**Kick-off: shielded patch panel, 24 ports, 1U**

Installers of office and data-room cabling want a shielded patch panel that arrives complete, so that nobody has to match loose jacks to a frame on site. Building cables end at its rear for good; RJ45 patch cords plug in at the front.

**Must fit**
- 19-inch rack, 1U: face 482.6 x 43.65 mm, M6 fixings on 465.1 x 31.75 mm, under 450 mm wide behind the ears, nothing above or below the face.
- At most 120 mm deep overall with all ports closed, and 2 kg.
- RJ45 plugs to IEC 60603-7.
- Solid wires of 22 to 26 AWG, 1.0 to 1.5 mm over the insulation; cables 5 to 8.5 mm over the folded-back braid. Crews carry LSA and 110 punch-down tools.
- An earth lead with an M4 ring terminal.

**Must do**
- Category 6A, to 500 MHz, on all 24 ports.
- 0.1 ohm at most from any port's screen to the earth lead.
- Bear a 150 N punch-down blow at any port, 100 N of hanging cable, and a 75 N pull on a latched plug.
- 750 matings per port.
- Keep dust out of unused ports with nothing loose to lose; one fingertip opens a port, at 3 to 10 N.
- Show port numbers, and labels that the customer can change.
- Work from -10 to 60 °C.

**Business**
- 30,000 panels a year, at a factory cost of EUR 45 or less.
- The maker is a connector and rack-hardware factory. Its moulds open in a straight line, without side slides, and its presses take sheet up to 2 mm.

---

## What the rack and the cables settle

Twenty-four ports in less than 450 mm allow a pitch of 18.75 mm at most. I take 16.9 mm: a jack in its shield is 16.4 mm wide, which leaves 0.5 mm between neighbours.

The hard load is the punch-down. At mid-width, on a 438 mm span, 150 N gives 150 x 438 / 4 = 16.4 N·m. The cables pull down at the rear edge, so they also twist the floor.

EUR 45 over 24 ports is EUR 1.88 a port, and that has to pay for the metalwork too.

## Layout: what was weighed

| Question | Choice | Loses, and why |
|---|---|---|
| Ports | Jacks and wire terminals soldered to shared boards | Separate snap-in modules: 24 more shells and wire caps out of EUR 1.88 a port |
| Grouping | Three groups of eight | One 24-port bezel: its ends move 210 x 68e-6 x 40 = 0.57 mm against the steel over 40 °C; a 139.8 mm one moves 0.19 mm |
| Wire terminals | One row of eight, running front to back | Two rows of four across the port: 4 x 4.1 = 16.4 mm, which leaves no aisle for the pairs |
| Floor | 1.5 mm sheet closed to a box by a hat rail | Flat 2 mm sheet, the press limit: 16.4 N·m on 57 mm³ is 287 MPa, about where mild steel yields |
| Dust | A hinged shutter for each port | One flap for eight ports: a single cord holds it open over the other seven |

From the front, the depth goes to the jacks (to 17.9 mm), the wire terminals (20.6 to 54.4 mm), a cable ramp down to the floor, and tie fingers that end at 102.5 mm.

## A floor that takes a punch-down

The rail is 1 mm sheet, 55 mm over its flanges, and its top stands 5.5 mm above the floor. Welded down, it makes a section of about 740 mm⁴ at the standoff holes, or 143 mm³, so the blow gives about 115 MPa. Being closed, the box also resists the twist of the cables. Boards stand on 24 clinched standoffs, 5 mm clear of the rail.

## Eight springs and the crosstalk

The plug's blades press eight stamped springs down by 0.55 to 0.72 mm. I expect 1.2 to 1.4 N on each, still to be tested. A moulded carrier holds their roots and a comb in the housing guides their noses, so the 1.02 mm pitch is kept at both ends.

Inside a plug, pair 3-6 couples to the other pairs. Just behind the blades, contact 1 crosses 2, 4 crosses 5 and 7 crosses 8, which reverses that coupling. Small capacitor plates in the four-layer boards are to correct the rest; they aren't in the model yet.

## Gripping the wire

The terminals are flat forks that cut through the insulation. Each stands at 45 degrees to its wire, so a 0.6 mm slot in 0.5 mm strip leaves only 0.6 cos 45° - 0.5 sin 45° = 0.07 mm clear across the wire. A slot that a press can punch thus grips even 0.40 mm copper.

## One earth path, with no paint in it

Four legs of each jack shield are soldered to the board. A bare zinc strip is screwed to the board's earth pads and to the unpainted floor, and an M4 stud in the floor takes the earth lead. The strip is also the 25-degree cable ramp: spring saddles press two braids each onto it.

The cover's lip tucks under the front plate's flange and touches it at 13 dimples, 33.8 mm apart, an eighteenth of the 600 mm wavelength at 500 MHz. The cover slopes down at the rear, which keeps the heads of its two thumb screws below the top of the face.

## Shutters that cannot be lost

Each shutter turns on 2 mm pins, which the front plate traps in grooves of the bezel. A rigid grip takes the finger. A separate spring arm carries a barb that overlaps a ridge by 0.45 mm and needs 3 x 2350 x 0.30 x 0.45 / 6.2³ = 4 N to bend clear.

## Materials and processes at 30,000 panels

| Pieces | Material | Process, and what it asks |
|---|---|---|
| Front plate, tray | DX51D, 1.5 mm | Progressive die, spot welded, powder coated; bend reliefs, masked earth faces |
| Board rail; cover | DX51D, 1 mm; 0.8 mm | Progressive die, powder coated, only the rail spot welded; holes clear of bends |
| Shield strips | DX51D, 1 mm, bare zinc | Progressive die; drawn collars for threads |
| Cable clamps | Stainless 301, 0.6 mm | Progressive die, tumbled; wide bends |
| Jack shields | Phosphor bronze 0.3 mm, nickel | Progressive die; rear flap folded at assembly |
| Jack contacts; wire forks | Phosphor bronze 0.5 mm; gold; tin | Stamped; contact bends of two thicknesses |
| Bezels; shutters | ABS V0; PC V0 | Moulded; hollows open to front or back, pins on the parting line |
| Jack housings | PA6 V0 | Moulded; cored from both ends |
| Contact carriers, wire blocks | PBT-GF30 V0 | Moulded; cored along their slots and cells |
| Boards | FR4, 1.6 mm | Four layers, wave soldered; the staked nylon must be kept out of the solder |
| Thumb screws | C10C steel, nickel | Cold headed, thread rolled |
| Earth nut | Brass C360, nickel | Turned from bar |
| Number strips, label windows; cards | PET; card | Steel-rule die; strips and windows are first printed with the port numbers |

Bought: 42 M3 screws, 24 clinch standoffs, and an M4 stud with its hex nut, washer and two toothed washers.

## Order of assembly

1. Clinch the standoffs into the rail; weld plate, tray and rail; coat; clinch the stud.
2. Stick on the number strips, lay the shutters into the bezels from behind and heat stake the bezels to the plate.
3. Press contacts into carriers, add housings and shields, and fold the flaps. Press forks into their blocks.
4. Set both on the boards, stake the jacks, solder and test.
5. Slide the boards in from the rear; add strips, screws and clamps.
6. Fit labels, earth hardware, cover and thumb screws.

## Check against the brief

| Target | Verdict |
|---|---|
| Rack face and fixings; under 450 mm | Met: 482.6 x 43.65 mm, slots on 465.1 x 31.75 mm; body 441 mm, all within the face's height |
| Depth 120 mm, ports closed | Met: 6.2 + 102.5 = 108.7 mm |
| Mass 2 kg | Met: about 1.75 kg, of which the sheet steel is 1.4 kg |
| RJ45 plugs | Not shown yet: the opening is 11.9 x 6.8 mm nominal; moulded jacks must pass the standard's plug gauges |
| Category 6A | To be tested. I estimate crosstalk right at the limit, with no margin; the capacitor plates must be laid out to win some |
| Wires, braids, tools | To be tested over the whole range |
| Screen to earth 0.1 ohm | To be tested |
| M4 earth lead | Met: M4 stud and knurled nut |
| 150 N punch-down | To be tested. Rail about 115 MPa; a fork's 1.1 mm² shoulders would press 136 MPa on the plastic if the wire seats took nothing, about as much as PBT-GF30 bears. Unless the seats are shown to take a good share, shoulders and cells must grow |
| 100 N of cables | To be tested at the welds. Rail bending 100 x 438 / 8 / 143 = 38 MPa |
| 75 N plug pull | To be tested. Shear in the two pegs alone is 9 MPa |
| 750 matings | To be tested; the contacts are gold plated |
| Dust; shutter at 3 to 10 N | To be tested. About 4 N at the finger without friction, 8 N at a friction of 0.3 |
| Numbers, changeable labels | Labels met: cards behind sprung-in windows. Numbers have their room both below and above the ports, but their print isn't in the model yet and must be drawn. The strip below isn't enough at a port in use: seen from straight ahead, its open shutter hangs in front of its number. So the label windows, which start 1.2 mm above the shut shutters, are to carry printed numbers too. Digits 3 mm high take about 4 mm of each port's 16.9 mm, which leaves 12.9 mm of card to write on |
| -10 to 60 °C | To be tested; the bezels' outer pegs sit in slots with 0.4 mm each way |
| EUR 45 | Not costed; every piece has to be priced before release. Shared boards, in-house jacks and slide-free moulds serve it |

Trade-offs I accept, save the first and the last, which stay open:
- The boards' capacitor plates need drawing, then trimming on a network analyser, before the panel is sold as Category 6A.
- A broken shutter means a new bezel, and shutters aren't watertight. An open one stands about 14 mm in front of the face.
- The cover has no gasket, and its thumb screws come right out.
- The jacks' staked nylon heads end 0.8 mm from the nearest soldered hole, so masking them from the solder wave has to be tried out.

design.py (build123d, millimetres) builds the pieces and their assembly, and ends with product, the parts list, where each made piece names the folder of its shop programs. Its other words: bodies: what moves as one, the first standing still; joins: how the copies of a body hold; joints: a tree, each at 0 in the pose drawn; holds_by: the pair that keeps a setting, or hand, or load; followers: pushed along until they touch; order: each copy with the way it comes from, and how far; show: about six seconds of the product at work; stands: false if it is held, hung or bolted down; mounted: what a wall, door or bench holds; limbs: a latch, tab or flap that bends as part of its piece; carries: the load of its use; yearly: how many are made in a year; spec: the ratings, loads, sizes and flows of such a product; tools: tool points with their payload.

FILE: design.py
"""1U 24-port shielded patch panel with hinged dust shutters."""
from math import cos, radians, sin, tan

from build123d import *


# Rack face: EIA-310, 1U, slots for M6
rack_w, rack_h = 482.6, 43.65
rack_holes, rack_slot = (465.1, 31.75), (11, 7)
mid_z = rack_h / 2

# Ports: three groups of eight
port_pitch, group_pitch = 16.9, 141.4
group_xs = [-group_pitch, 0, group_pitch]
port_xs = [(i - 3.5) * port_pitch for i in range(8)]
ports = [g + x for g in group_xs for x in port_xs]
group_w = 8 * port_pitch
open_ports = (21, 22, 24)

# Front plate
plate_t, flange_w, top_flange = 1.5, 419, 10.5
bottom_flange = 17

# Cover
body_w, cover_t, seam = 441, 0.8, 1
crease_y, cover_depth, slope = 39, 78, 20
thumb_x, thumb_down = 213.2, 29
tuck_y, joggle_angle, cable_notch, cover_gap = 4.5, 45, 10, 0.5
dimple_d, dimple_y, dimple_xs = 1.5, 7.3, [i * 2 * port_pitch for i in range(-6, 7)]

# Tray, with a tie finger for each cable
tie_y, tie_head, cable_gap = 102.5, (8, 3.5), 14.2
stud_at = (212.8, 92.8)
tray_t, tray_front, tie_stem, tie_root, stud_edge = 1.5, 5.3, 4.4, 91, 7.2
lug_w, lug_in, collar_h, tab_in, weld_pad = 11, 11.3, 1.3, 9.3, (7, 8.5)
floor_z, ledge_y = plate_t + tray_t, stud_at[1] + stud_edge
clamp_xs = [(i - 1.5) * 2 * port_pitch for i in range(4)]
cable_xs = [g + c + s * cable_gap / 2 for g in group_xs for c in clamp_xs for s in (-1, 1)]

# Board rail: a hat section that closes the floor to a box, against cable load and punch-down
rail_l, rail_t, rail_h, rail_ys, rail_flange = 414, 1, 4.5, (16, 51), 10
rail_z = floor_z + rail_h

# Boards, on clinched M3 standoffs
standoff_d, standoff_h = 5.4, 6
board_w, board_front, board_rear, board_t = 138, 2, 55.5, 1.6
board_screws = [(x, y) for y in (23, 44.5) for x in clamp_xs]
drills, screw_drill = {"pins": 1, "forks": 1.1, "legs": 1.6, "pegs": 2.5}, 3.2
board_z = rail_z + standoff_h + board_t
standoff_places = [(g + x, y) for g in group_xs for x, y in board_screws]

# Jack: IEC 60603-7 (RJ45), latch up; y from its face, z from the board
jack_open, jack_step, jack_latch = (11.9, 6.8), (6.3, 1.5), (4.06, 3.2)
catch_y, stop_y, pin_pitch, blade_depth = 2.4, 8.45, 1.02, 6.02
pin_xs = {n: (4.5 - n) * pin_pitch for n in range(1, 9)}
jack_w, jack_h, jack_rear, jack_floor, jack_wall, stop_t = 15.8, 14.9, 17.6, 3.5, 1.2, 1.5
comb_ys, comb_slots, contact_room = (1.2, 4.2), (0.56, 0.8), (8.6, 6.8)
peg_d, peg_x, peg_head = 2.3, 6.2, (3.4, 0.6)
carrier_w, carrier_h, wing_w, wing_z = 10, 2.5, 12.4, 1
shield_t, shield_r, shield_relief, leg_w, tail_l = 0.3, 0.6, 2.3, 1.3, 3
finger_w, finger_l, finger_angle = 2.4, 4.6, 83.5  # a plug spreads each finger by 0.2
roof_r = 3 * shield_t  # larger, as the roof's bends run along the strip's grain
tab_w, tab_y, tab_lean = 2, 2.9, 10
leg_x, finger_z = (jack_w + shield_t) / 2, jack_floor + jack_open[1] / 2
legs = [(-leg_x, 3.6), (leg_x, 5.7), (-leg_x, 13.6), (leg_x, 15.8)]  # staggered past the next jack's

# Jack contacts. Just behind the plug 1 crosses over 2, 4 over 5 and 7 over 8, which turns their crosstalk to pair 3-6 against the plug's.
# Each kind: its pins, its step sideways, the row of its tail, its rise behind the plug, where along the rise it steps, how far a plug's blade presses it down
contacts = {"Short": ((1, 4, 7), -pin_pitch, 13.2, 48, (1.1, 2.9), 0.55),
            "Straight": ((3, 6), 0, 14.6, 30, (1.1, 2.9), 0.7),
            "Long": ((2, 5, 8), pin_pitch, 16, 2, (2, 3.8), 0.72)}
contact_t, nose_w, spring_w, shank_w = 0.5, 0.45, 0.6, 1.1
nose_y, blade_y, kink_y, nose_slope = 2, 7.5, 9, 18
tails = {n: (pin_xs[n] + step, row) for pins, step, row, *_ in contacts.values() for n in pins}
stitch = 0.06  # a contact's shank is so much wider than its slot

# IDC block for LSA and 110 tools: 22 to 26 AWG, 1 to 1.5 over the insulation.
# A fork stands at 45 degrees, so its slot is all but shut across the wire; its tines taper, which leaves their tips room to give
idc_y, idc_size, idc_cell, idc_floor, idc_point = 37.5, (6, 33.8, 11), 3, 1.5, 1.5
pair_pitch, wire_pitch, wire_slot, wire_seat, wire_rib = 8.2, 4.1, 1.5, 6.5, 0.3
fork_t, fork_w, fork_tip, fork_h, fork_slot, fork_root, fork_shank, fork_tail = 0.5, 3.6, 2.7, 8, 0.6, 1.8, 1.4, 0.75
pair_ys = [(p - 1.5) * pair_pitch for p in range(4)]
forks = [(y + s * wire_pitch / 2, 45 * (-1) ** p) for p, y in enumerate(pair_ys) for s in (-1, 1)]

# Shield strips: ramps that lead the cables from the floor up to the wire seats in one bend of R32
strip_t, ramp, ear_w, foot_y, strip_collar = 1, 25, 7, 86.5, 1.1
knee_y, foot_xs = board_rear + 1, (-2 * port_pitch, 2 * port_pitch)
ramp_plane = Plane((0, knee_y + strip_t / 2 * tan(radians(ramp / 2)), board_z + strip_t), x_dir=(1, 0, 0), z_dir=(0, sin(radians(ramp)), cos(radians(ramp))))
foot_places = [(g + x, foot_y) for g in group_xs for x in foot_xs]

# Cable clamps, on the ramps
clamp_t, clamp_w, clamp_r, clamp_down = 0.6, 8, 2.5, 12.5
clamp_flat, clamp_flanks = 4.4, ((7.7, 55), (5.8, -45))  # length and slope of a wing's two flanks
clamp_places = [ramp_plane.location * Pos(g + x, clamp_down) for g in group_xs for x in clamp_xs]

# Bezels and labels
bezel_w, bezel_h, bezel_t, window_top = 139.8, 36, 2.7, 28.2
label_l, label_h, label_z, number_z, film_t = 135.6, 5.4, 35, 8.9, 0.25
nib, nib_t = (2, 1), 0.9
label_depth, scoop_w = 1.5, 8
nibs = [(k * port_pitch, label_z + s * (label_h / 2 + 0.2)) for k in (-3, -1, 1, 3) for s in (-1, 1)]
stake_d, stake_head = 2, (3.6, 1)
stakes = [(s * x, z) for x, z in ((port_xs[-1], 11.3), (55, label_z)) for s in (-1, 0, 1)]  # a straight tip of 5 passes over the rail

# Shutters
hinge_y, hinge_z, swing, flap_w, flap_t = -1.05, 14.8, 125, 16.4, 1.2
grip_w, grip_t, grip_proud, lip_z, lip_t, knuckle_r = 9, 1.1, 3.5, 14.5, 1.1, 2.55
pin_d, knuckle_w, lip_root, lip_slit, post_l = 2, 4.4, 2, 0.9, 4
barb_x, barb_w, barb_l, barb_h, barb_gap, ridge_t = 3.7, 1.6, 1.8, 0.7, 0.25, 1
ridge_z = hinge_z + lip_z + lip_t + barb_gap
shutter_places = [Pos(x, hinge_y, hinge_z) * Rot(swing * (n in open_ports), 0, 0) for n, x in enumerate(ports, 1)]

# Thumb screws (M3) and earth nut (M4), both knurled
thumb_head, thumb_shoulder, thumb_crown, slot_w, slot_depth = (8.5, 5.7), (5.5, 3.3), 1.2, 1, 1.4
nut_d, nut_h, nut_chamfer = 9, 17.5, 0.5
thumb_thread, nut_foot, nut_bore = (3, 5), (10, 2), (4.5, 8)
hex_nut_h, washer_t, toothed_t = 3.2, 0.8, 0.5
lug_z = floor_z + toothed_t + hex_nut_h + washer_t  # where the earth lead's ring terminal lies

draft = 0.5
LOW = (Align.CENTER, Align.MIN)
UP, DOWN = (Align.CENTER, Align.CENTER, Align.MIN), (Align.CENTER, Align.CENTER, Align.MAX)
slope_plane = Plane((0, crease_y, rack_h), x_dir=(1, 0, 0), z_dir=(0, sin(radians(slope)), cos(radians(slope))))


def front(y):
    """The plane at depth y, seen from the front; its normal points forward."""
    return Plane.XZ.offset(-y)


def bent(points, t, r):
    """Section of sheet t thick about a middle line, bent with the inside radius r."""
    corners = [Vector(p) for p in points]
    start = corners[0]
    with BuildSketch() as section:
        with BuildLine():
            for a, b, c in zip(corners, corners[1:], corners[2:]):
                before, after = (b - a).normalized(), (c - b).normalized()
                setback = (r + t / 2) * tan(radians(before.get_angle(after) / 2))
                straight, start = Line(start, b - before * setback), b + after * setback
                TangentArc(straight @ 1, start, tangent=before)
            Line(start, corners[-1])
        trace(line_width=t)
    return section.sketch


def on_slope(y, under):
    """(y, z) of a point that lies so far under the outside of the cover's slope."""
    return y, rack_h - (y - crease_y) * tan(radians(slope)) - under / cos(radians(slope))


def crease(under):
    return crease_y - under * tan(radians(slope / 2)), rack_h - under


def along(start, length, angle):
    return start[0] + length * cos(radians(angle)), start[1] + length * sin(radians(angle))


def make_front_plate():
    m = plate_t / 2
    with BuildPart() as plate:
        with BuildSketch(front(plate_t)):
            with Locations((0, mid_z)):
                RectangleRounded(rack_w, rack_h, 2)
                with GridLocations(*rack_holes, 2, 2):
                    SlotOverall(*rack_slot, mode=Mode.SUBTRACT)
            with Locations((0, 0), (0, rack_h)):  # bend reliefs
                RectangleRounded(flange_w + 2 * plate_t, 5 * plate_t, 0.7, mode=Mode.SUBTRACT)
        extrude(amount=plate_t)
        with BuildSketch(Plane.YZ):
            add(bent([(bottom_flange, m), (m, m), (m, rack_h - m), (top_flange, rack_h - m)], plate_t, plate_t))
        extrude(amount=flange_w / 2, both=True)
        with BuildSketch(front(plate_t)):
            with Locations([(g, board_z - 0.4) for g in group_xs]):
                RectangleRounded(group_w + 0.4, jack_h + 1.2, 0.8, align=LOW)
            with Locations([(g, z) for g in group_xs for x, z in stakes if x == 0]):
                Circle(stake_d / 2 + 0.1)
            with Locations([(g + x, z) for g in group_xs for x, z in stakes if x != 0]):  # slots, as a bezel shrinks and grows
                SlotOverall(stake_d + 0.8, stake_d + 0.2)
        extrude(amount=plate_t, mode=Mode.SUBTRACT)
    return plate.part


def make_tray():
    m, x = tray_t / 2, (body_w - tray_t) / 2
    rear = cover_depth - cover_t - cover_gap
    ledge_w, tab_z = body_w - 5 * tray_t, floor_z + 1.5 * tray_t
    lug_plane = Plane(slope_plane.from_local_coords((0, thumb_down, -cover_t)), x_dir=(1, 0, 0), z_dir=slope_plane.z_dir)
    with BuildPart() as tray:
        with BuildSketch(front(rear)):
            add(bent([(-x, rack_h), (-x, floor_z - m), (x, floor_z - m), (x, rack_h)], tray_t, tray_t))
        extrude(amount=rear - tray_front)
        with BuildSketch(Plane.YZ) as cheek:
            Polygon((0, 0), (rear, 0), on_slope(rear, cover_t), crease(cover_t), (0, rack_h - cover_t), align=None)
            fillet(cheek.vertices().filter_by(lambda v: v.X > 0 and v.Y > 0), 2)
        extrude(amount=body_w, both=True, mode=Mode.INTERSECT)
        with BuildSketch(Plane.XY.offset(plate_t)) as ledge:  # with a T-shaped finger for each cable tie
            with Locations((0, rear)):
                Rectangle(ledge_w, ledge_y - rear, align=LOW)
            fillet(ledge.vertices().group_by(Axis.Y)[-1], 3)
            with Locations((0, tie_root)):
                RectangleRounded(2 * (stud_at[0] - stud_edge), 30, 1, align=LOW, mode=Mode.SUBTRACT)
            with Locations(stud_at):  # the clinched stud needs metal all round
                RectangleRounded(2 * stud_edge, 2 * stud_edge, 3)
            with Locations([(c, tie_root) for c in cable_xs]):
                Rectangle(tie_stem, tie_y - tie_root, align=LOW)
            with Locations([(c, tie_y - tie_head[1]) for c in cable_xs]):
                RectangleRounded(*tie_head, 0.8, align=LOW)
        extrude(amount=tray_t)
        for s in (-1, 1):
            with BuildSketch(Plane.XY.offset(tab_z)):  # tab, spot welded to the front plate
                add(bent([(s * x, tray_front + 1), (s * x, plate_t + m), (s * (body_w / 2 - tab_in), plate_t + m)], tray_t, tray_t))
            extrude(amount=rack_h - cover_t - tab_z)
            with Locations((s * (body_w / 2 - tab_in - weld_pad[0] / 2), plate_t + m, board_z + jack_h + 1.5)):  # weld pad above the jacks
                Box(weld_pad[0], tray_t, weld_pad[1], align=UP)
            with Locations(lug_plane * Pos(s * x, 0, 0)):  # lug for a thumb screw
                Box(2 * tray_t, lug_w + 2 * tray_t, 5 * tray_t, mode=Mode.SUBTRACT)
            with BuildSketch(lug_plane * Rot(90, 0, 0)):
                add(bent([(s * x, -4 * tray_t), (s * x, -m), (s * (body_w / 2 - lug_in), -m)], tray_t, tray_t))
            extrude(amount=lug_w / 2, both=True)
            with Locations(lug_plane * Pos(s * thumb_x, 0, -tray_t - collar_h)):
                Cylinder((3 + tray_t) / 2, collar_h, align=UP)
                Cylinder(1.5, collar_h + tray_t, align=UP, mode=Mode.SUBTRACT)
        with Locations([(x, y, plate_t - collar_h) for x, y in foot_places]):  # collars for the shield strips' screws
            Cylinder((3 + tray_t) / 2, collar_h, align=UP)
        with BuildSketch(Plane.XY.offset(floor_z)):
            with Locations(foot_places):
                Circle(1.5)
            with Locations(stud_at):
                Circle(2)
        extrude(amount=-floor_z, mode=Mode.SUBTRACT)
    return tray.part


def make_board_rail():
    low, high, (near, far) = floor_z + rail_t / 2, rail_z + rail_t / 2, rail_ys
    with BuildPart() as rail:
        with BuildSketch(Plane.YZ):
            add(bent([(near - rail_flange, low), (near, low), (near, high), (far, high), (far, low), (far + rail_flange, low)], rail_t, rail_t))
        extrude(amount=rail_l / 2, both=True)
        with Locations([(x, y, high) for x, y in standoff_places]):
            Hole(standoff_d / 2)
    return rail.part


def make_cover(dimpled=True):
    """Its front seam closes on the dimples of its lip; pushed forward, its rear wall wedges on the shield strips."""
    m, drop, joggle_y = cover_t / 2, plate_t + cover_gap, top_flange + 0.3
    top, lip_back = rack_h - m, joggle_y + drop / tan(radians(joggle_angle))
    foot_z = ramp_plane.origin.Z - (cover_depth - cover_t - ramp_plane.origin.Y) * tan(radians(ramp))
    with BuildPart() as cover:
        with BuildSketch(Plane.YZ):
            add(bent([(lip_back + 1.2, top), crease(m), on_slope(cover_depth - m, m), (cover_depth - m, foot_z)], cover_t, cover_t))
        extrude(amount=body_w / 2, both=True)
        with BuildSketch(Plane.YZ):  # joggled lip, tucked under the front plate's flange
            add(bent([(tuck_y, top - drop), (joggle_y, top - drop), (lip_back, top), (lip_back + 1.2, top)], cover_t, cover_t))
        extrude(amount=flange_w / 2 - 0.2, both=True)
        tongue_w = (body_w - flange_w) / 2 - seam  # the seam beside the flange runs on past the joggle as its relief
        with Locations([(s * (body_w - tongue_w) / 2, plate_t + cover_gap, top) for s in (-1, 1)]):
            Box(tongue_w, lip_back + 1.2 - plate_t - cover_gap, cover_t, align=(Align.CENTER, Align.MIN, Align.CENTER))
        with BuildSketch(front(cover_depth)):  # cable notches
            with Locations([(x, foot_z) for x in ports]):
                RectangleRounded(cable_notch, 2 * cable_notch, 3.5)
        extrude(amount=cover_t, mode=Mode.SUBTRACT)
        with Locations([slope_plane * Pos(s * thumb_x, thumb_down) for s in (-1, 1)]):
            Hole(thumb_thread[0] / 2 + cover_gap, 2 * cover_t)
        for under, mode in ((0, Mode.ADD), (cover_t, Mode.SUBTRACT)) if dimpled else ():
            with Locations([(x, dimple_y, rack_h - drop - under) for x in dimple_xs]):
                Cone(dimple_d / 2 + cover_gap, dimple_d / 2, cover_gap, align=UP, mode=mode)
    return cover.part


def bezel_rear_core():
    """The hollows that open to the back: hinge grooves, a pocket for each shutter's barb and an opening behind each nib."""
    with BuildPart() as core:
        with BuildSketch(Plane.YZ):
            with Locations((0, hinge_z)):
                SlotCenterToCenter(0.1 - 2 * hinge_y, pin_d + 0.2)
        extrude(amount=group_w / 2, both=True)
        with BuildSketch(front(0)):
            with Locations([(x + barb_x, ridge_z) for x in port_xs]):
                Rectangle(barb_w + 0.6, 2 * barb_h)
        extrude(amount=bezel_t - ridge_t)
        with BuildSketch(front(0)):
            with Locations(nibs):
                Rectangle(*nib)
        extrude(amount=bezel_t - nib_t)
    return core.part


def make_bezel(staked=True):
    a = radians(swing - 90)
    sill_z = hinge_z - pin_d / 2 - 0.2
    sill_front = hinge_z - (pin_d / 2 + (hinge_y + bezel_t) * sin(a)) / cos(a)  # an open shutter lies on this slope
    land_y = hinge_y + (pin_d / 2 - (hinge_z - sill_z) * cos(a)) / sin(a)
    face, (head_d, head_h) = front(-bezel_t), stake_head
    with BuildPart() as bezel:
        with BuildSketch(front(0)):
            with Locations((0, mid_z)):
                RectangleRounded(bezel_w, bezel_h, 1)
        extrude(amount=bezel_t, taper=1)
        with BuildSketch(Plane.YZ):
            Polygon((-bezel_t, sill_front), (land_y, sill_z), (0, sill_z), (0, window_top), (-bezel_t, window_top), align=None)
        extrude(amount=group_w / 2, both=True, mode=Mode.SUBTRACT)
        with BuildSketch(face):
            with Locations([(x, window_top) for x in port_xs]):
                RectangleRounded(grip_w + 0.6, 2 * (ridge_z - window_top), 0.3)
        extrude(amount=-bezel_t, mode=Mode.SUBTRACT)
        with BuildSketch([Plane.YZ.offset((i - 4) * port_pitch) for i in range(9)]):  # hinge knuckles
            with Locations((0, hinge_z)):
                SlotCenterToCenter(-2 * hinge_y, 2 * knuckle_r)
            split(bisect_by=Plane.YZ, keep=Keep.BOTTOM)
        extrude(amount=knuckle_w / 2, both=True)
        with BuildSketch(face):
            with Locations((0, number_z)):
                RectangleRounded(label_l + 0.4, label_h + 0.4, 0.6)
        extrude(amount=-film_t, mode=Mode.SUBTRACT)
        with BuildSketch(face):
            with Locations((0, label_z)):
                add(label_outline(0.2))
        extrude(amount=-label_depth, mode=Mode.SUBTRACT)
        with BuildSketch(face):  # a notch lets a nail under the label's tab
            with Locations((0, label_z + label_h / 3)):
                RectangleRounded(scoop_w, label_h, 0.6, align=LOW)
        extrude(amount=-bezel_t, mode=Mode.SUBTRACT)
        with BuildSketch(front(nib_t - bezel_t)):  # sloped nibs that hold the label window
            with Locations(nibs):
                Rectangle(*nib)
        extrude(amount=nib_t, taper=20)
        add(bezel_rear_core(), mode=Mode.SUBTRACT)
        with BuildSketch(front(0)):  # heat stakes
            with Locations(stakes):
                Circle(stake_d / 2)
        extrude(amount=-plate_t - (0 if staked else head_h * (head_d / stake_d) ** 2), taper=draft)
        if staked:
            with BuildSketch(front(plate_t)):
                with Locations(stakes):
                    Circle(head_d / 2)
            extrude(amount=-head_h)
    return bezel.part


def label_outline(room=0):
    with BuildSketch() as outline:
        RectangleRounded(label_l + 2 * room, label_h + 2 * room, 0.6)
        with Locations((0, label_h / 2 - 2.2)):  # nail tab
            Circle(3.2 + room)
        with Locations((0, -label_h / 2 - room)):
            Rectangle(label_l, 2, align=(Align.CENTER, Align.MAX), mode=Mode.SUBTRACT)
    return outline.sketch


def make_label():
    with BuildPart() as label:
        extrude(label_outline(), amount=film_t)
    return label.part


def make_number_strip():
    with BuildPart() as strip:
        with BuildSketch():
            RectangleRounded(label_l, label_h, 0.6)
        extrude(amount=film_t)
    return strip.part


def shutter_slit():
    """The slit under the catch, which runs on to the back of the grip's rib."""
    with BuildPart() as slit:
        with BuildSketch(front(0)):
            with Locations((0, lip_z - lip_slit)):
                Rectangle(grip_w - 2 * lip_root, lip_slit, align=LOW)
        extrude(amount=bezel_t + hinge_y + grip_proud - grip_t)
    return slit.part


def make_shutter():
    """About its hinge, shut. It is pulled by a rigid grip; above that, flush with the bezel, a spring arm clicks its barb in behind a ridge."""
    neck_w, top, shoulder = port_pitch - knuckle_w - 0.4, window_top - hinge_z - 0.3, 3.2
    grip_z, grip_y = lip_z - lip_slit - grip_t, -bezel_t - hinge_y - grip_proud
    with BuildPart() as shutter:
        with BuildSketch(front(flap_t - pin_d / 2)):
            Rectangle(neck_w, top, align=LOW)
            with Locations((0, shoulder)):
                RectangleRounded(flap_w, top - shoulder, 0.5, align=LOW)
        extrude(amount=flap_t)
        with BuildSketch(front(grip_y)):  # grip
            with Locations((0, grip_z)):
                Rectangle(grip_w, grip_t, align=LOW)
        extrude(amount=grip_y - flap_t + pin_d / 2)
        with BuildSketch(front(grip_y)):  # its upturned rib
            with Locations((0, lip_z - lip_slit)):
                Rectangle(grip_w - 2 * lip_root, lip_slit, align=LOW)
        extrude(amount=-grip_t)
        with BuildSketch(front(-hinge_y)):  # the arm's post, whose back stops on the jack's shield
            with Locations((-grip_w / 2, lip_z)):
                Rectangle(lip_root, post_l, align=(Align.MIN, Align.MAX))
        extrude(amount=pin_d / 2 - hinge_y)
        with BuildSketch(front(-hinge_y)):
            with Locations((0, lip_z)):
                Rectangle(grip_w, lip_t, align=LOW)
        extrude(amount=bezel_t)
        with BuildSketch(Plane.YZ.offset(barb_x)):
            with Locations((0, lip_z + lip_t)):
                Trapezoid(barb_l, barb_h, 42, align=LOW)
        extrude(amount=barb_w / 2, both=True)
        Cylinder(pin_d / 2, flap_w, rotation=(0, 90, 0))
    return shutter.part


def plug_outline():
    """The opening of an RJ45 jack."""
    with BuildSketch() as opening:
        with Locations((0, jack_floor)):
            Rectangle(*jack_open, align=LOW)
            for w, h in (jack_step, jack_latch):
                Rectangle(w, jack_open[1] + h, align=LOW)
    return opening.sketch

def jack_rear_core():
    """The hollows that open to the rear: room for the plug's latch and nose, two corner pockets, the comb, and the contact carrier's way in."""
    roof, (comb_root, comb_end), (narrow, wide) = jack_floor + jack_open[1], comb_ys, (w / 2 for w in comb_slots)
    with BuildPart() as core:
        with BuildSketch(front(catch_y)):
            with Locations((0, contact_room[1])):
                Rectangle(jack_step[0], roof + jack_latch[1] - contact_room[1], align=LOW)
            with Locations([(s * 5.1, roof + 1.1) for s in (-1, 1)]):
                RectangleRounded(1.8, jack_latch[1] - 1.1, 0.4, align=LOW)
        extrude(amount=catch_y - jack_rear, taper=-draft)
        with BuildSketch(front(comb_end)):
            Rectangle(contact_room[0], 2 * contact_room[1])
        extrude(amount=comb_end - jack_rear, taper=-draft)
        with BuildSketch(front(stop_y + stop_t)):
            with Locations((0, jack_floor)):
                RectangleRounded(jack_w - 2 * jack_wall, jack_h - jack_wall - jack_floor, 0.4, align=LOW)
            Rectangle(carrier_w, 2 * contact_room[1])
            with Locations((0, wing_z)):
                Rectangle(wing_w, carrier_h - wing_z, align=LOW)
        extrude(amount=stop_y + stop_t - jack_rear, taper=-draft)
        with BuildSketch():  # the slots' mouths are chamfered, and lead the noses in
            with Locations([(x, 0) for x in pin_xs.values()]):
                side = [(narrow, comb_root), (narrow, comb_end - 0.2), (wide, comb_end)]
                Polygon(*side, *[(-x, y) for x, y in side[::-1]], align=None)
        extrude(amount=jack_floor + 0.2, both=True)
    return core.part

def make_jack_housing(staked=True):
    head_d, head_h = peg_head
    with BuildPart() as jack:
        with BuildSketch(front(stop_y)) as outside:
            Rectangle(jack_w, jack_h, align=LOW)
        extrude(amount=stop_y - shield_t, taper=draft)
        extrude(outside.sketch, amount=stop_y - jack_rear, taper=draft)
        for end in (jack.faces().sort_by(Axis.Y)[0], jack.faces().sort_by(Axis.Y)[-1]):
            fillet(end.edges().filter_by(lambda e: e.center().Z > 1), roof_r)
        with BuildSketch(front(stop_y)):
            with Locations((0, jack_floor)):
                Rectangle(*jack_open, align=LOW)
            with Locations((0, finger_z)):
                Rectangle(jack_open[0] + 1.8, finger_w + 0.6)  # room for the shield's fingers
        extrude(amount=stop_y, taper=-draft, mode=Mode.SUBTRACT)
        with BuildSketch(front(catch_y)):
            add(plug_outline())
        extrude(amount=catch_y, mode=Mode.SUBTRACT)
        add(jack_rear_core(), mode=Mode.SUBTRACT)
        with Locations([(s * peg_x, stop_y, 0.5) for s in (-1, 1)]):  # pegs, heat staked under the board
            Cylinder(peg_d / 2, 0.5 + board_t + (0 if staked else head_h * (head_d / peg_d) ** 2), align=DOWN)
        if staked:
            with Locations([(s * peg_x, stop_y, -board_t) for s in (-1, 1)]):
                Cylinder(head_d / 2, head_h, align=DOWN)
    return jack.part


def make_contact_carrier():
    """The eight contacts are stitched into its slots; its wings slide into the housing from behind."""
    with BuildPart() as carrier:
        with BuildSketch(front(jack_rear)):
            Rectangle(carrier_w, carrier_h, align=LOW)
            with Locations((0, wing_z)):
                Rectangle(wing_w, carrier_h - wing_z, align=LOW)
        extrude(amount=jack_rear - stop_y - stop_t)
        with BuildSketch():
            with Locations(list(tails.values())):
                Rectangle(shank_w - stitch, contact_t)
        extrude(amount=carrier_h, mode=Mode.SUBTRACT)
    return carrier.part


def make_jack_shield(closed=True):
    m, top, foot = shield_t / 2, jack_h + shield_t / 2, 0.2
    flap = [(jack_rear + m, top), (jack_rear + m, 1)] if closed else [(jack_rear + jack_h - 1.1, top)]
    root, a = jack_open[0] / 2 + 0.35, radians(finger_angle)
    crown = (root - finger_l * cos(a), m + finger_l * sin(a))
    finger = [(root + 0.9, m), (root, m), crown, (crown[0] + 0.4, crown[1] + 1.1)]
    tab_root, tab_l = tab_y - 1.3, (tab_y - plate_t - m) / sin(radians(tab_lean))
    with BuildPart() as shield:
        with BuildSketch(Plane.XY.offset(foot)):
            add(bent([(-leg_x, jack_rear - 0.1), (-leg_x, m), (leg_x, m), (leg_x, jack_rear - 0.1)], shield_t, shield_r))
        extrude(amount=jack_h - 0.1 - foot)
        with Locations((0, m, top)):
            Box(jack_w, shield_relief, shield_relief, mode=Mode.SUBTRACT)
        with BuildSketch(Plane.YZ):
            add(bent([(m, jack_h - 1), (m, top), *flap], shield_t, roof_r))
        extrude(amount=jack_w / 2 - 0.1, both=True)
        with Locations([(s * leg_x, m, top) for s in (-1, 1)]):  # corner reliefs
            Box(shield_relief, shield_relief, shield_relief, mode=Mode.SUBTRACT)
        with BuildSketch(front(0)):
            add(plug_outline())
            with Locations((0, finger_z)):
                Rectangle(2 * (root + 0.68), finger_w + 2 * shield_t)
        extrude(amount=-shield_t, mode=Mode.SUBTRACT)
        for s in (-1, 1):
            with BuildSketch(Plane.XY.offset(finger_z)):  # presses on the plug's shell
                add(bent([(s * x, y) for x, y in finger], shield_t, shield_r))
            extrude(amount=finger_w / 2, both=True)
        with Locations((0, tab_root, top)):  # a tab lanced from the roof presses on the bare back of the front plate
            Box(tab_w + 2 * shield_t, tab_l + 1, shield_t, align=(Align.CENTER, Align.MIN, Align.CENTER), mode=Mode.SUBTRACT)
        with BuildSketch(Plane.YZ):
            add(bent([(tab_root, top), (tab_y, top), along((tab_y, top), tab_l, 90 + tab_lean)], shield_t, roof_r))
        extrude(amount=tab_w / 2, both=True)
        with Locations([(x, y, foot) for x, y in legs]):
            Box(shield_t, leg_w, tail_l, align=DOWN)
    return shield.part


def make_jack_contact(kind):
    """From the front: a sloping nose that the plug's blade wipes, a rise that widens and steps aside, a knee, a shank and a tail."""
    _, step, row, rise, (first, last), travel = contacts[kind]
    t, a = contact_t, radians(nose_slope)
    blade_z = jack_floor + jack_open[1] - blade_depth
    tip, kink = ((y, blade_z + travel - t / 2 / cos(a) + (y - blade_y) * tan(a)) for y in (nose_y, kink_y))
    knee = (row, kink[1] + (row - kink_y) * tan(radians(rise)))
    with BuildPart() as contact:
        with BuildSketch(Plane.YZ):
            add(bent([tip, kink, along(kink, first, rise)], t, 2 * t))
        extrude(amount=nose_w / 2, both=True)
        with BuildSketch(Plane(Pos(0, *kink) * Rot(rise, 0, 0))):
            Polygon((-nose_w / 2, first), (nose_w / 2, first), (step + spring_w / 2, last), (step - spring_w / 2, last), align=None)
        extrude(amount=t / 2, both=True)
        with BuildSketch(Plane.YZ.offset(step)):
            add(bent([along(kink, last, rise), knee, (row, -tail_l)], t, 2 * t))
        extrude(amount=spring_w / 2, both=True)
        with Locations((step, row, 0)):
            Box(shank_w, t, carrier_h, align=UP)
    return contact.part


def make_idc_housing():
    w, l, h = idc_size
    with BuildPart() as block:
        with BuildSketch():
            RectangleRounded(w, l, 0.5)
        extrude(amount=h + idc_point, taper=draft)
        with BuildSketch(Plane.YZ):  # a point between the two wires of each pair parts them
            with Locations((0, h)):
                Rectangle(l, idc_point, align=LOW)
            with Locations([(y, h) for y in pair_ys]):
                Trapezoid(wire_pitch - wire_slot - 0.1, idc_point, 58, align=LOW, mode=Mode.SUBTRACT)
        extrude(amount=w, both=True, mode=Mode.SUBTRACT)
        with BuildSketch(Plane.XY.offset(idc_floor)):
            with Locations([(0, y) for y, _ in forks]):
                RectangleRounded(idc_cell, idc_cell, 0.25)
        extrude(amount=h, taper=-draft, mode=Mode.SUBTRACT)
        with BuildSketch(Plane.XY.offset(wire_seat)):
            with Locations([(0, y) for y, _ in forks]):
                Rectangle(w, wire_slot)
                with GridLocations((w + idc_cell) / 2, wire_slot, 2, 2):  # ribs bite into the insulation
                    Circle(wire_rib, mode=Mode.SUBTRACT)
        extrude(amount=h - wire_seat, taper=-draft, mode=Mode.SUBTRACT)
        with BuildSketch():
            with Locations([Location((0, y), a) for y, a in forks]):
                Rectangle(fork_shank - stitch, fork_t)
        extrude(amount=idc_floor, mode=Mode.SUBTRACT)
    return block.part


def make_idc_contact():
    """A flat fork whose V mouth slices the insulation; its shank is stitched into the housing's floor, up to its shoulders at y = 0."""
    w, k, t, s = fork_w / 2, fork_shank / 2, fork_tail / 2, fork_slot / 2
    tip, heel = -idc_floor - tail_l, fork_root + s
    with BuildPart() as fork:
        with BuildSketch():
            Polygon((0, tip), (t - 0.2, tip), (t, tip + 0.5), (t, -idc_floor), (k, 0.3 - idc_floor), (k, 0), (w, 0),
                    (w, heel), (fork_tip / 2, fork_h), (fork_tip / 2 - 0.3, fork_h), (s, fork_h - 1.2), (s, heel), (0, heel), align=None)
            mirror(about=Plane.YZ)
            with Locations((0, heel)):  # the slot's round root
                Circle(s, mode=Mode.SUBTRACT)
        extrude(amount=fork_t / 2, both=True)
    return fork.part


def board_holes(x):
    """Drilled holes of the port at x, by kind."""
    return {"pins": [(x + tails[n][0], tails[n][1]) for n in pin_xs],
            "forks": [(x, idc_y + y) for y, _ in forks],
            "legs": [(x + side, y) for side, y in legs],
            "pegs": [(x + s * peg_x, stop_y) for s in (-1, 1)]}


def make_board():
    with BuildPart() as board:
        with BuildSketch():
            with Locations((0, board_front)):
                Rectangle(board_w, board_rear - board_front, align=LOW)
            for kind, d in drills.items():
                with Locations([at for x in port_xs for at in board_holes(x)[kind]]):
                    Circle(d / 2, mode=Mode.SUBTRACT)
            with Locations(board_screws):
                Circle(screw_drill / 2, mode=Mode.SUBTRACT)
        extrude(amount=board_t)
    return board.part


def make_shield_strip():
    """Its ears lie on the board's earth pads and its feet on the bare floor; the clamps screw into collars of its ramp."""
    m, screw_y = strip_t / 2, board_screws[-1][1]
    toe_y = knee_y + (board_z - floor_z) / tan(radians(ramp))
    with BuildPart() as strip:
        with BuildSketch(Plane.YZ):
            add(bent([(screw_y - ear_w / 2, board_z + m), (knee_y, board_z + m), (toe_y, floor_z + m), (foot_y + 4, floor_z + m)], strip_t, strip_t))
        extrude(amount=board_w / 2, both=True)
        with BuildSketch():
            Rectangle(board_w, board_rear - 0.7, align=LOW)
            with Locations((0, toe_y + 2)):
                Rectangle(board_w, foot_y, align=LOW)
            with Locations([(x, screw_y) for x in clamp_xs]):
                Rectangle(ear_w, board_rear, mode=Mode.SUBTRACT)
                Circle(1.7)
            with Locations([(x, foot_y) for x in foot_xs]):
                Rectangle(ear_w + 1, ear_w + 1, mode=Mode.SUBTRACT)
                Circle(1.9)
        extrude(amount=rack_h, mode=Mode.SUBTRACT)
        with Locations([ramp_plane * Pos(x, clamp_down) for x in clamp_xs]):
            Cylinder((3 + strip_t) / 2, strip_t + strip_collar, align=DOWN)
            Cylinder(1.5, strip_t + strip_collar, align=DOWN, mode=Mode.SUBTRACT)
    return strip.part


def make_cable_clamp():
    """It rides on two braids of 5 to 8.5 mm and presses them on the ramp."""
    wing = [(clamp_flat, clamp_t / 2)]
    for flank in clamp_flanks:
        wing.append(along(wing[-1], *flank))
    with BuildPart() as clamp:
        with BuildSketch(Plane.XZ):
            add(bent([(-x, z) for x, z in wing[::-1]] + wing, clamp_t, clamp_r))
        extrude(amount=clamp_w / 2, both=True)
        Hole(1.7)
    return clamp.part


def make_thumb_screw():
    (head_d, head_h), (neck_d, neck_h), (d, length) = thumb_head, thumb_shoulder, thumb_thread
    with BuildPart() as screw:
        with Locations((0, 0, neck_h)):
            Cylinder(head_d / 2, head_h, align=UP)
        fillet(screw.edges().sort_by(Axis.Z)[-1], thumb_crown)
        fillet(screw.edges().sort_by(Axis.Z)[0], 0.4)
        Cylinder(neck_d / 2, neck_h, align=UP)
        with Locations((0, 0, -length)):
            Cylinder(d / 2, length, align=UP)
        chamfer(screw.edges().sort_by(Axis.Z)[0], 0.3)
        with Locations((0, 0, neck_h + head_h)):
            Box(head_d, slot_w, 2 * slot_depth, mode=Mode.SUBTRACT)
    return screw.part


def make_earth_nut():
    with BuildPart() as nut:
        Cylinder(nut_d / 2, nut_h, align=UP)
        chamfer(nut.edges().sort_by(Axis.Z)[-1], nut_chamfer)
        Cylinder(nut_foot[0] / 2, nut_foot[1], align=UP)
        with Locations((0, 0, nut_h)):
            CounterBoreHole(2, nut_bore[0] / 2, nut_bore[1])
    return nut.part


def make_screw(length):
    """ISO 7045 M3."""
    with BuildPart() as screw:
        Cylinder(2.8, 2.4, align=UP)
        fillet(screw.edges().sort_by(Axis.Z)[-1], 1.3)
        Cylinder(1.5, length, align=DOWN)
        with Locations((0, 0, 2.4)):
            Box(3, 0.7, 2.6, mode=Mode.SUBTRACT)
            Box(0.7, 3, 2.6, mode=Mode.SUBTRACT)
    return screw.part


def make_ring(outside, bore, height):
    """Standoffs, washers and stud; teeth, and the clinch heads, which lie flush in the sheet, are left off"""
    with BuildPart() as ring:
        Cylinder(outside / 2, height, align=UP)
        if bore:
            Hole(bore / 2)
    return ring.part


def make_hex_nut():
    """ISO 4032 M4."""
    with BuildPart() as nut:
        with BuildSketch():
            RegularPolygon(3.5, 6, major_radius=False)
            Circle(2, mode=Mode.SUBTRACT)
        extrude(amount=hex_nut_h)
    return nut.part


if __name__ == "__main__":
    bezel, shutter, label, number_strip = make_bezel(), make_shutter(), make_label(), make_number_strip()
    board, jack, shield, idc, fork = make_board(), make_jack_housing(), make_jack_shield(), make_idc_housing(), make_idc_contact()
    carrier, contact = make_contact_carrier(), {kind: make_jack_contact(kind) for kind in contacts}
    strip, clamp, thumb_screw = make_shield_strip(), make_cable_clamp(), make_thumb_screw()
    strip_screw, board_screw, clamp_screw = make_screw(4), make_screw(6), make_screw(8)
    standoff, toothed_washer = make_ring(standoff_d, 3, standoff_h), make_ring(8, 4.3, toothed_t)
    upright = Rot(90, 0, 0)
    assembly = Compound(children=[
        Location() * make_front_plate(),  # Front plate-1
        Location() * make_tray(),  # Tray-1
        Location() * make_board_rail(),  # Board rail-1
        Location() * make_cover(),  # Cover-1
        *[slope_plane.location * Pos(s * thumb_x, thumb_down) * thumb_screw for s in (-1, 1)],  # Thumb screw
        Pos(*stud_at, plate_t) * make_ring(4, 0, 16),  # Earth stud-1
        Pos(*stud_at, floor_z + toothed_t) * make_hex_nut(),  # Stud nut-1
        Pos(*stud_at, lug_z - washer_t) * make_ring(9, 4.3, washer_t),  # Washer-1
        *[Pos(*stud_at, z) * toothed_washer for z in (floor_z, lug_z)],  # Toothed washer
        Pos(*stud_at, lug_z + toothed_t) * make_earth_nut(),  # Earth nut-1
        *[Pos(g, 0, 0) * bezel for g in group_xs],  # Bezel
        *[Pos(g, label_depth - bezel_t, label_z) * upright * label for g in group_xs],  # Label card
        *[Pos(g, label_depth - film_t - bezel_t, label_z) * upright * label for g in group_xs],  # Label window
        *[Pos(g, film_t - bezel_t, number_z) * upright * number_strip for g in group_xs],  # Number strip
        *[place * shutter for place in shutter_places],  # Shutter
        *[Pos(*at, rail_z) * standoff for at in standoff_places],  # Board standoff
        *[Pos(g, 0, board_z - board_t) * board for g in group_xs],  # Board
        *[Pos(x, 0, board_z) * jack for x in ports],  # Jack housing
        *[Pos(x, 0, board_z) * shield for x in ports],  # Jack shield
        *[Pos(x, 0, board_z) * carrier for x in ports],  # Contact carrier
        *[Pos(x + pin_xs[n], 0, board_z) * contact["Short"] for x in ports for n in contacts["Short"][0]],  # Short jack contact
        *[Pos(x + pin_xs[n], 0, board_z) * contact["Straight"] for x in ports for n in contacts["Straight"][0]],  # Straight jack contact
        *[Pos(x + pin_xs[n], 0, board_z) * contact["Long"] for x in ports for n in contacts["Long"][0]],  # Long jack contact
        *[Pos(x, idc_y, board_z) * idc for x in ports],  # IDC housing
        *[Pos(x, idc_y + y, board_z + idc_floor) * Rot(0, 0, a) * upright * fork for x in ports for y, a in forks],  # IDC contact
        *[Pos(g, 0, 0) * strip for g in group_xs],  # Shield strip
        *[Pos(x, y, board_z + strip_t * (y > idc_y)) * board_screw for x, y in standoff_places],  # Board screw
        *[Pos(*at, floor_z + strip_t) * strip_screw for at in foot_places],  # Strip screw
        *[place * clamp for place in clamp_places],  # Cable clamp
        *[place * Pos(0, 0, clamp_t) * clamp_screw for place in clamp_places],  # Clamp screw
    ])


def copies(piece, count, lot=1):
    """Names of count copies of a piece: the first lot of so many, or a later one."""
    return [f"{piece}-{n + 1}" for n in range((lot - 1) * count, lot * count)]


def jack_contacts(port):
    return [c for kind, (pins, *_) in contacts.items() for c in copies(f"{kind} jack contact", len(pins), port)]


def made(name, material, finish, **more):
    return {name: {"folder": name.lower().replace(" ", "_"), "material": material, "finish": finish, **more}}


def tapped(start, end):
    return {"male": False, "d": 3, "pitch": 0.5, "from": start, "to": end}


def put(names, way=(0, 0, 1), travel=45):
    return {"put": names, "from": way, "travel": travel}


def unscrews(name, at, axis, pitch, turns):
    return {"name": name, "type": "screw", "on": "frame", "moves": name, "at": at, "axis": axis, "pitch": pitch, "range": [0, 360 * turns], "comes_out": True}


def bezel_steps(g):
    """The shutters are laid in from behind, shut."""
    shut = {"at": [0, hinge_y, hinge_z], "axis": [1, 0, 0], "angle": -swing}
    return [{"put": [f"Bezel-{g + 1}"]}, put([f"Number strip-{g + 1}"], FRONT),
            *[{**put([f"Shutter-{n}"], BACK), **({"turn": shut} if n in open_ports else {})} for n in range(8 * g + 1, 8 * g + 9)]]


def module_steps(g):
    """Jacks and IDC blocks are built as units, then set on their board; the jacks are staked, and all is soldered."""
    steps = [{"put": [f"Board-{g + 1}"]}]
    for n in range(8 * g + 1, 8 * g + 9):
        jack = [{"put": [f"Contact carrier-{n}"]}, put(copies("Long jack contact", 3, n), travel=10),
                put(copies("Short jack contact", 3, n) + copies("Straight jack contact", 2, n), travel=12),
                put([f"Jack housing-{n}"], FRONT, 20), put([f"Jack shield-{n}"], FRONT, 35)]
        block = [{"put": [f"IDC housing-{n}"]}, put(copies("IDC contact", 8, n), travel=18)]
        steps += [{"group": f"jack {n}", "steps": jack}, put([f"@jack {n}"]), {"group": f"block {n}", "steps": block}, put([f"@block {n}"])]
    return steps


FRONT, BACK, BELOW = (0, -1, 0), (0, 1, 0), (0, 0, -1)
black, galvanised = "#3e3f42 paint", "galvanised steel DX51D"  # the paint is masked off all earth faces, which leaves their zinc
product = {
    "name": "1U 24-port shielded patch panel",
    "yearly": 30000,
    "pieces": {
        **made("Front plate", galvanised, black),
        **made("Tray", galvanised, black, threads=[
            *[tapped(*(slope_plane.from_local_coords((s * thumb_x, thumb_down, -cover_t - z)) for z in (0, tray_t + collar_h))) for s in (-1, 1)],
            *[tapped((*at, floor_z), (*at, plate_t - collar_h)) for at in foot_places]]),
        **made("Board rail", galvanised, black),
        **made("Cover", galvanised, black),
        **made("Thumb screw", "cold-heading steel C10C", "nickel",
               threads=[{"male": True, "d": 3, "pitch": 0.5, "from": [0, 0, -0.5], "to": [0, 0, -thumb_thread[1]]}]),
        **made("Earth nut", "brass C360", "nickel", threads=[{"male": False, "d": 4, "pitch": 0.7, "from": [0, 0, 0], "to": [0, 0, nut_h - nut_bore[1]]}]),
        **made("Bezel", "ABS V0", "#242426 plastic", set=True),
        **made("Label card", "card", "white", flexible=True),
        **made("Label window", "PET", "clear", flexible=True),
        **made("Number strip", "PET", "white plastic"),
        **made("Shutter", "PC V0", "#2a2826 plastic"),
        **made("Board", "FR4", "green"),
        **made("Jack housing", "PA6 V0", "black plastic", set=True),
        **made("Contact carrier", "PBT-GF30 V0", "black plastic"),
        # The bronze of the shields and of all contacts is spring-hard
        **made("Jack shield", "phosphor bronze", "nickel", set=True),
        **made("Short jack contact", "phosphor bronze", "gold"),
        **made("Straight jack contact", "phosphor bronze", "gold"),
        **made("Long jack contact", "phosphor bronze", "gold"),
        **made("IDC housing", "PBT-GF30 V0", "white plastic"),
        **made("IDC contact", "phosphor bronze", "tin"),
        **made("Shield strip", galvanised, "zinc steel",
               threads=[tapped(*(ramp_plane.from_local_coords((x, clamp_down, -z)) for z in (0, strip_t + strip_collar))) for x in clamp_xs]),
        **made("Cable clamp", "stainless spring steel 301", "stainless steel"),
        "Earth stud": {"bought": "STUD M4x16"}, "Stud nut": {"bought": "ISO4032 M4"}, "Washer": {"bought": "ISO7089 M4"},
        "Toothed washer": {"bought": "serrated lock washer DIN 6798 A 4.3", "material": "spring steel", "finish": "zinc steel"},
        "Board standoff": {"bought": "self-clinching standoff M3 x 6 with 5.4 barrel", "material": "steel", "finish": "zinc steel",
                           "threads": [tapped((0, 0, standoff_h), (0, 0, 0))]},
        "Strip screw": {"bought": "ISO7045 M3x4"}, "Board screw": {"bought": "ISO7045 M3x6"}, "Clamp screw": {"bought": "ISO7045 M3x8"},
    },
    "bodies": {"frame": ["Front plate-1"], "left screw": ["Thumb screw-1"], "right screw": ["Thumb screw-2"], "earth nut": ["Earth nut-1"],
               **{f"shutter {n}": [f"Shutter-{n}"] for n in range(1, 25)}},
    "joins": [
        ["Tray-1", "Front plate-1", "weld"], ["Board rail-1", "Tray-1", "weld"],  # spot welds
        ["Earth stud-1", "Tray-1", "press"],  # self-clinching, in a hole of the shank's size
        *[[c, "Board rail-1", "press"] for c in copies("Board standoff", 24)],  # likewise self-clinching
        *[[c, f"Contact carrier-{n}", "press"] for n in range(1, 25) for c in jack_contacts(n)],
        *[[c, f"IDC housing-{n}", "press"] for n in range(1, 25) for c in copies("IDC contact", 8, n)],
        *[[c, f"Board-{(n + 7) // 8}", "solder"] for n in range(1, 25) for c in (f"Jack shield-{n}", *jack_contacts(n), *copies("IDC contact", 8, n))],
        *[[f"Jack housing-{n}", f"Board-{(n + 7) // 8}", "stake"] for n in range(1, 25)],
        # Card and window are bowed and sprung in under the bezel's nibs; they have no barb
        *[join for g in (1, 2, 3) for join in ([f"Bezel-{g}", "Front plate-1", "stake"], [f"Label window-{g}", f"Bezel-{g}", "snap"],
                                               [f"Label card-{g}", f"Bezel-{g}", "snap"], [f"Number strip-{g}", f"Bezel-{g}", "glue"])],
    ],
    # A shutter's catch holds it shut only; open, it lies on the sill by its weight
    "joints": [{"name": f"shutter {n}", "type": "hinge", "on": "frame", "moves": f"shutter {n}", "at": [x, hinge_y, hinge_z], "axis": [1, 0, 0],
                "range": [-swing, 0] if n in open_ports else [0, swing], "holds_by": [f"Shutter-{n}", f"Bezel-{(n + 7) // 8}"]}
               for n, x in enumerate(ports, 1)] + [
        unscrews("left screw", slope_plane.from_local_coords((-thumb_x, thumb_down, 0)), slope_plane.z_dir, 0.5, 11),
        unscrews("right screw", slope_plane.from_local_coords((thumb_x, thumb_down, 0)), slope_plane.z_dir, 0.5, 11),
        unscrews("earth nut", (*stud_at, floor_z), (0, 0, 1), 0.7, 16)],

    "limbs": [{"name": f"catch {n}", "of": f"Shutter-{n}", "box": [[lip_root - grip_w / 2 + 0.1, -2, lip_z - 0.2], [grip_w, 2, lip_z + 3]],
               "at": (place * Pos(lip_root - grip_w / 2 + 0.1, 0, lip_z + lip_t / 2)).position, "axis": place.y_axis.direction, "range": [0, 5.5]}
              for n, place in enumerate(shutter_places, 1)],
    "followers": [{"joint": f"catch {n}", "between": [f"catch {n}", f"Bezel-{(n + 7) // 8}"], "toward": -1} for n in range(1, 25)],

    "order": [
        {"put": ["Front plate-1"]}, put(["Tray-1"], BACK),
        {"group": "rail", "steps": [{"put": ["Board rail-1"]}, put(copies("Board standoff", 24), BELOW)]}, put(["@rail"], BACK, 110),
        put(["Earth stud-1"], BELOW),
        *[step for g in range(3) for step in ({"group": f"bezel {g + 1}", "steps": bezel_steps(g)}, put([f"@bezel {g + 1}"], FRONT))],
        *[step for g in range(3) for step in (
            {"group": f"module {g + 1}", "steps": module_steps(g)}, {"put": [f"@module {g + 1}"], "path": [[0, 3.5, 0], [0, 0, 2], [0, 105, 0]]})],
        {"put": copies("Shield strip", 3), "path": [[0, 0, 2], [0, 65, 0]]}, put(copies("Board screw", 24) + copies("Strip screw", 6)),
        put(copies("Cable clamp", 12), ramp_plane.z_dir), put(copies("Clamp screw", 12), ramp_plane.z_dir),
        put(copies("Label card", 3), FRONT), put(copies("Label window", 3), FRONT),
        *[put([c]) for c in ("Toothed washer-1", "Stud nut-1", "Washer-1", "Toothed washer-2", "Earth nut-1")],
        {"put": ["Cover-1"], "path": [[0, 8, 0], [0, 0, 45]]}, put(copies("Thumb screw", 2), slope_plane.z_dir),
    ],
    "show": [{"move": {f"shutter {n}": -swing for n in open_ports}, "seconds": 1},
             *[{"move": {f"shutter {n}": 0 if n in open_ports else swing for n in range(8 * g + 1, 8 * g + 9)}, "seconds": 1} for g in range(3)],
             {"move": {f"shutter {n}": 0 for n in range(1, 25) if n not in open_ports}, "seconds": 1},
             {"move": {"left screw": 2160, "right screw": 2160, "earth nut": 1440}, "seconds": 1.5}],
    "carries": [{"on": ["Tray-1"], "newtons": 100}],  # 24 cables, clamped and tied to the tray
    "stands": False, "mounted": ["Front plate-1"],
    "spec": {"size": [rack_w, None, rack_h], "grams": 1600, "watts": 0,
             "mates": [["Front plate-1", "rack 19 1U"], ["Jack housing-24", "RJ45 jack"], ["Earth stud-1", "M4"]],
             "loads": [{"on": "Board-2", "newtons": 150, "way": BELOW, "at": [port_xs[4], idc_y, board_z]},  # punch-down tool
                       {"on": "Jack housing-24", "newtons": 75, "way": FRONT}],  # pull on a latched plug
             "swap": {"pull": FRONT, "grip": "Front plate-1", "tools": True},  # after its four rack screws, on the slack of its cables
             "amps": {"Long jack contact-1": 0.3, "IDC contact-1": 0.3}},  # power over Ethernet; alike for all contacts
}
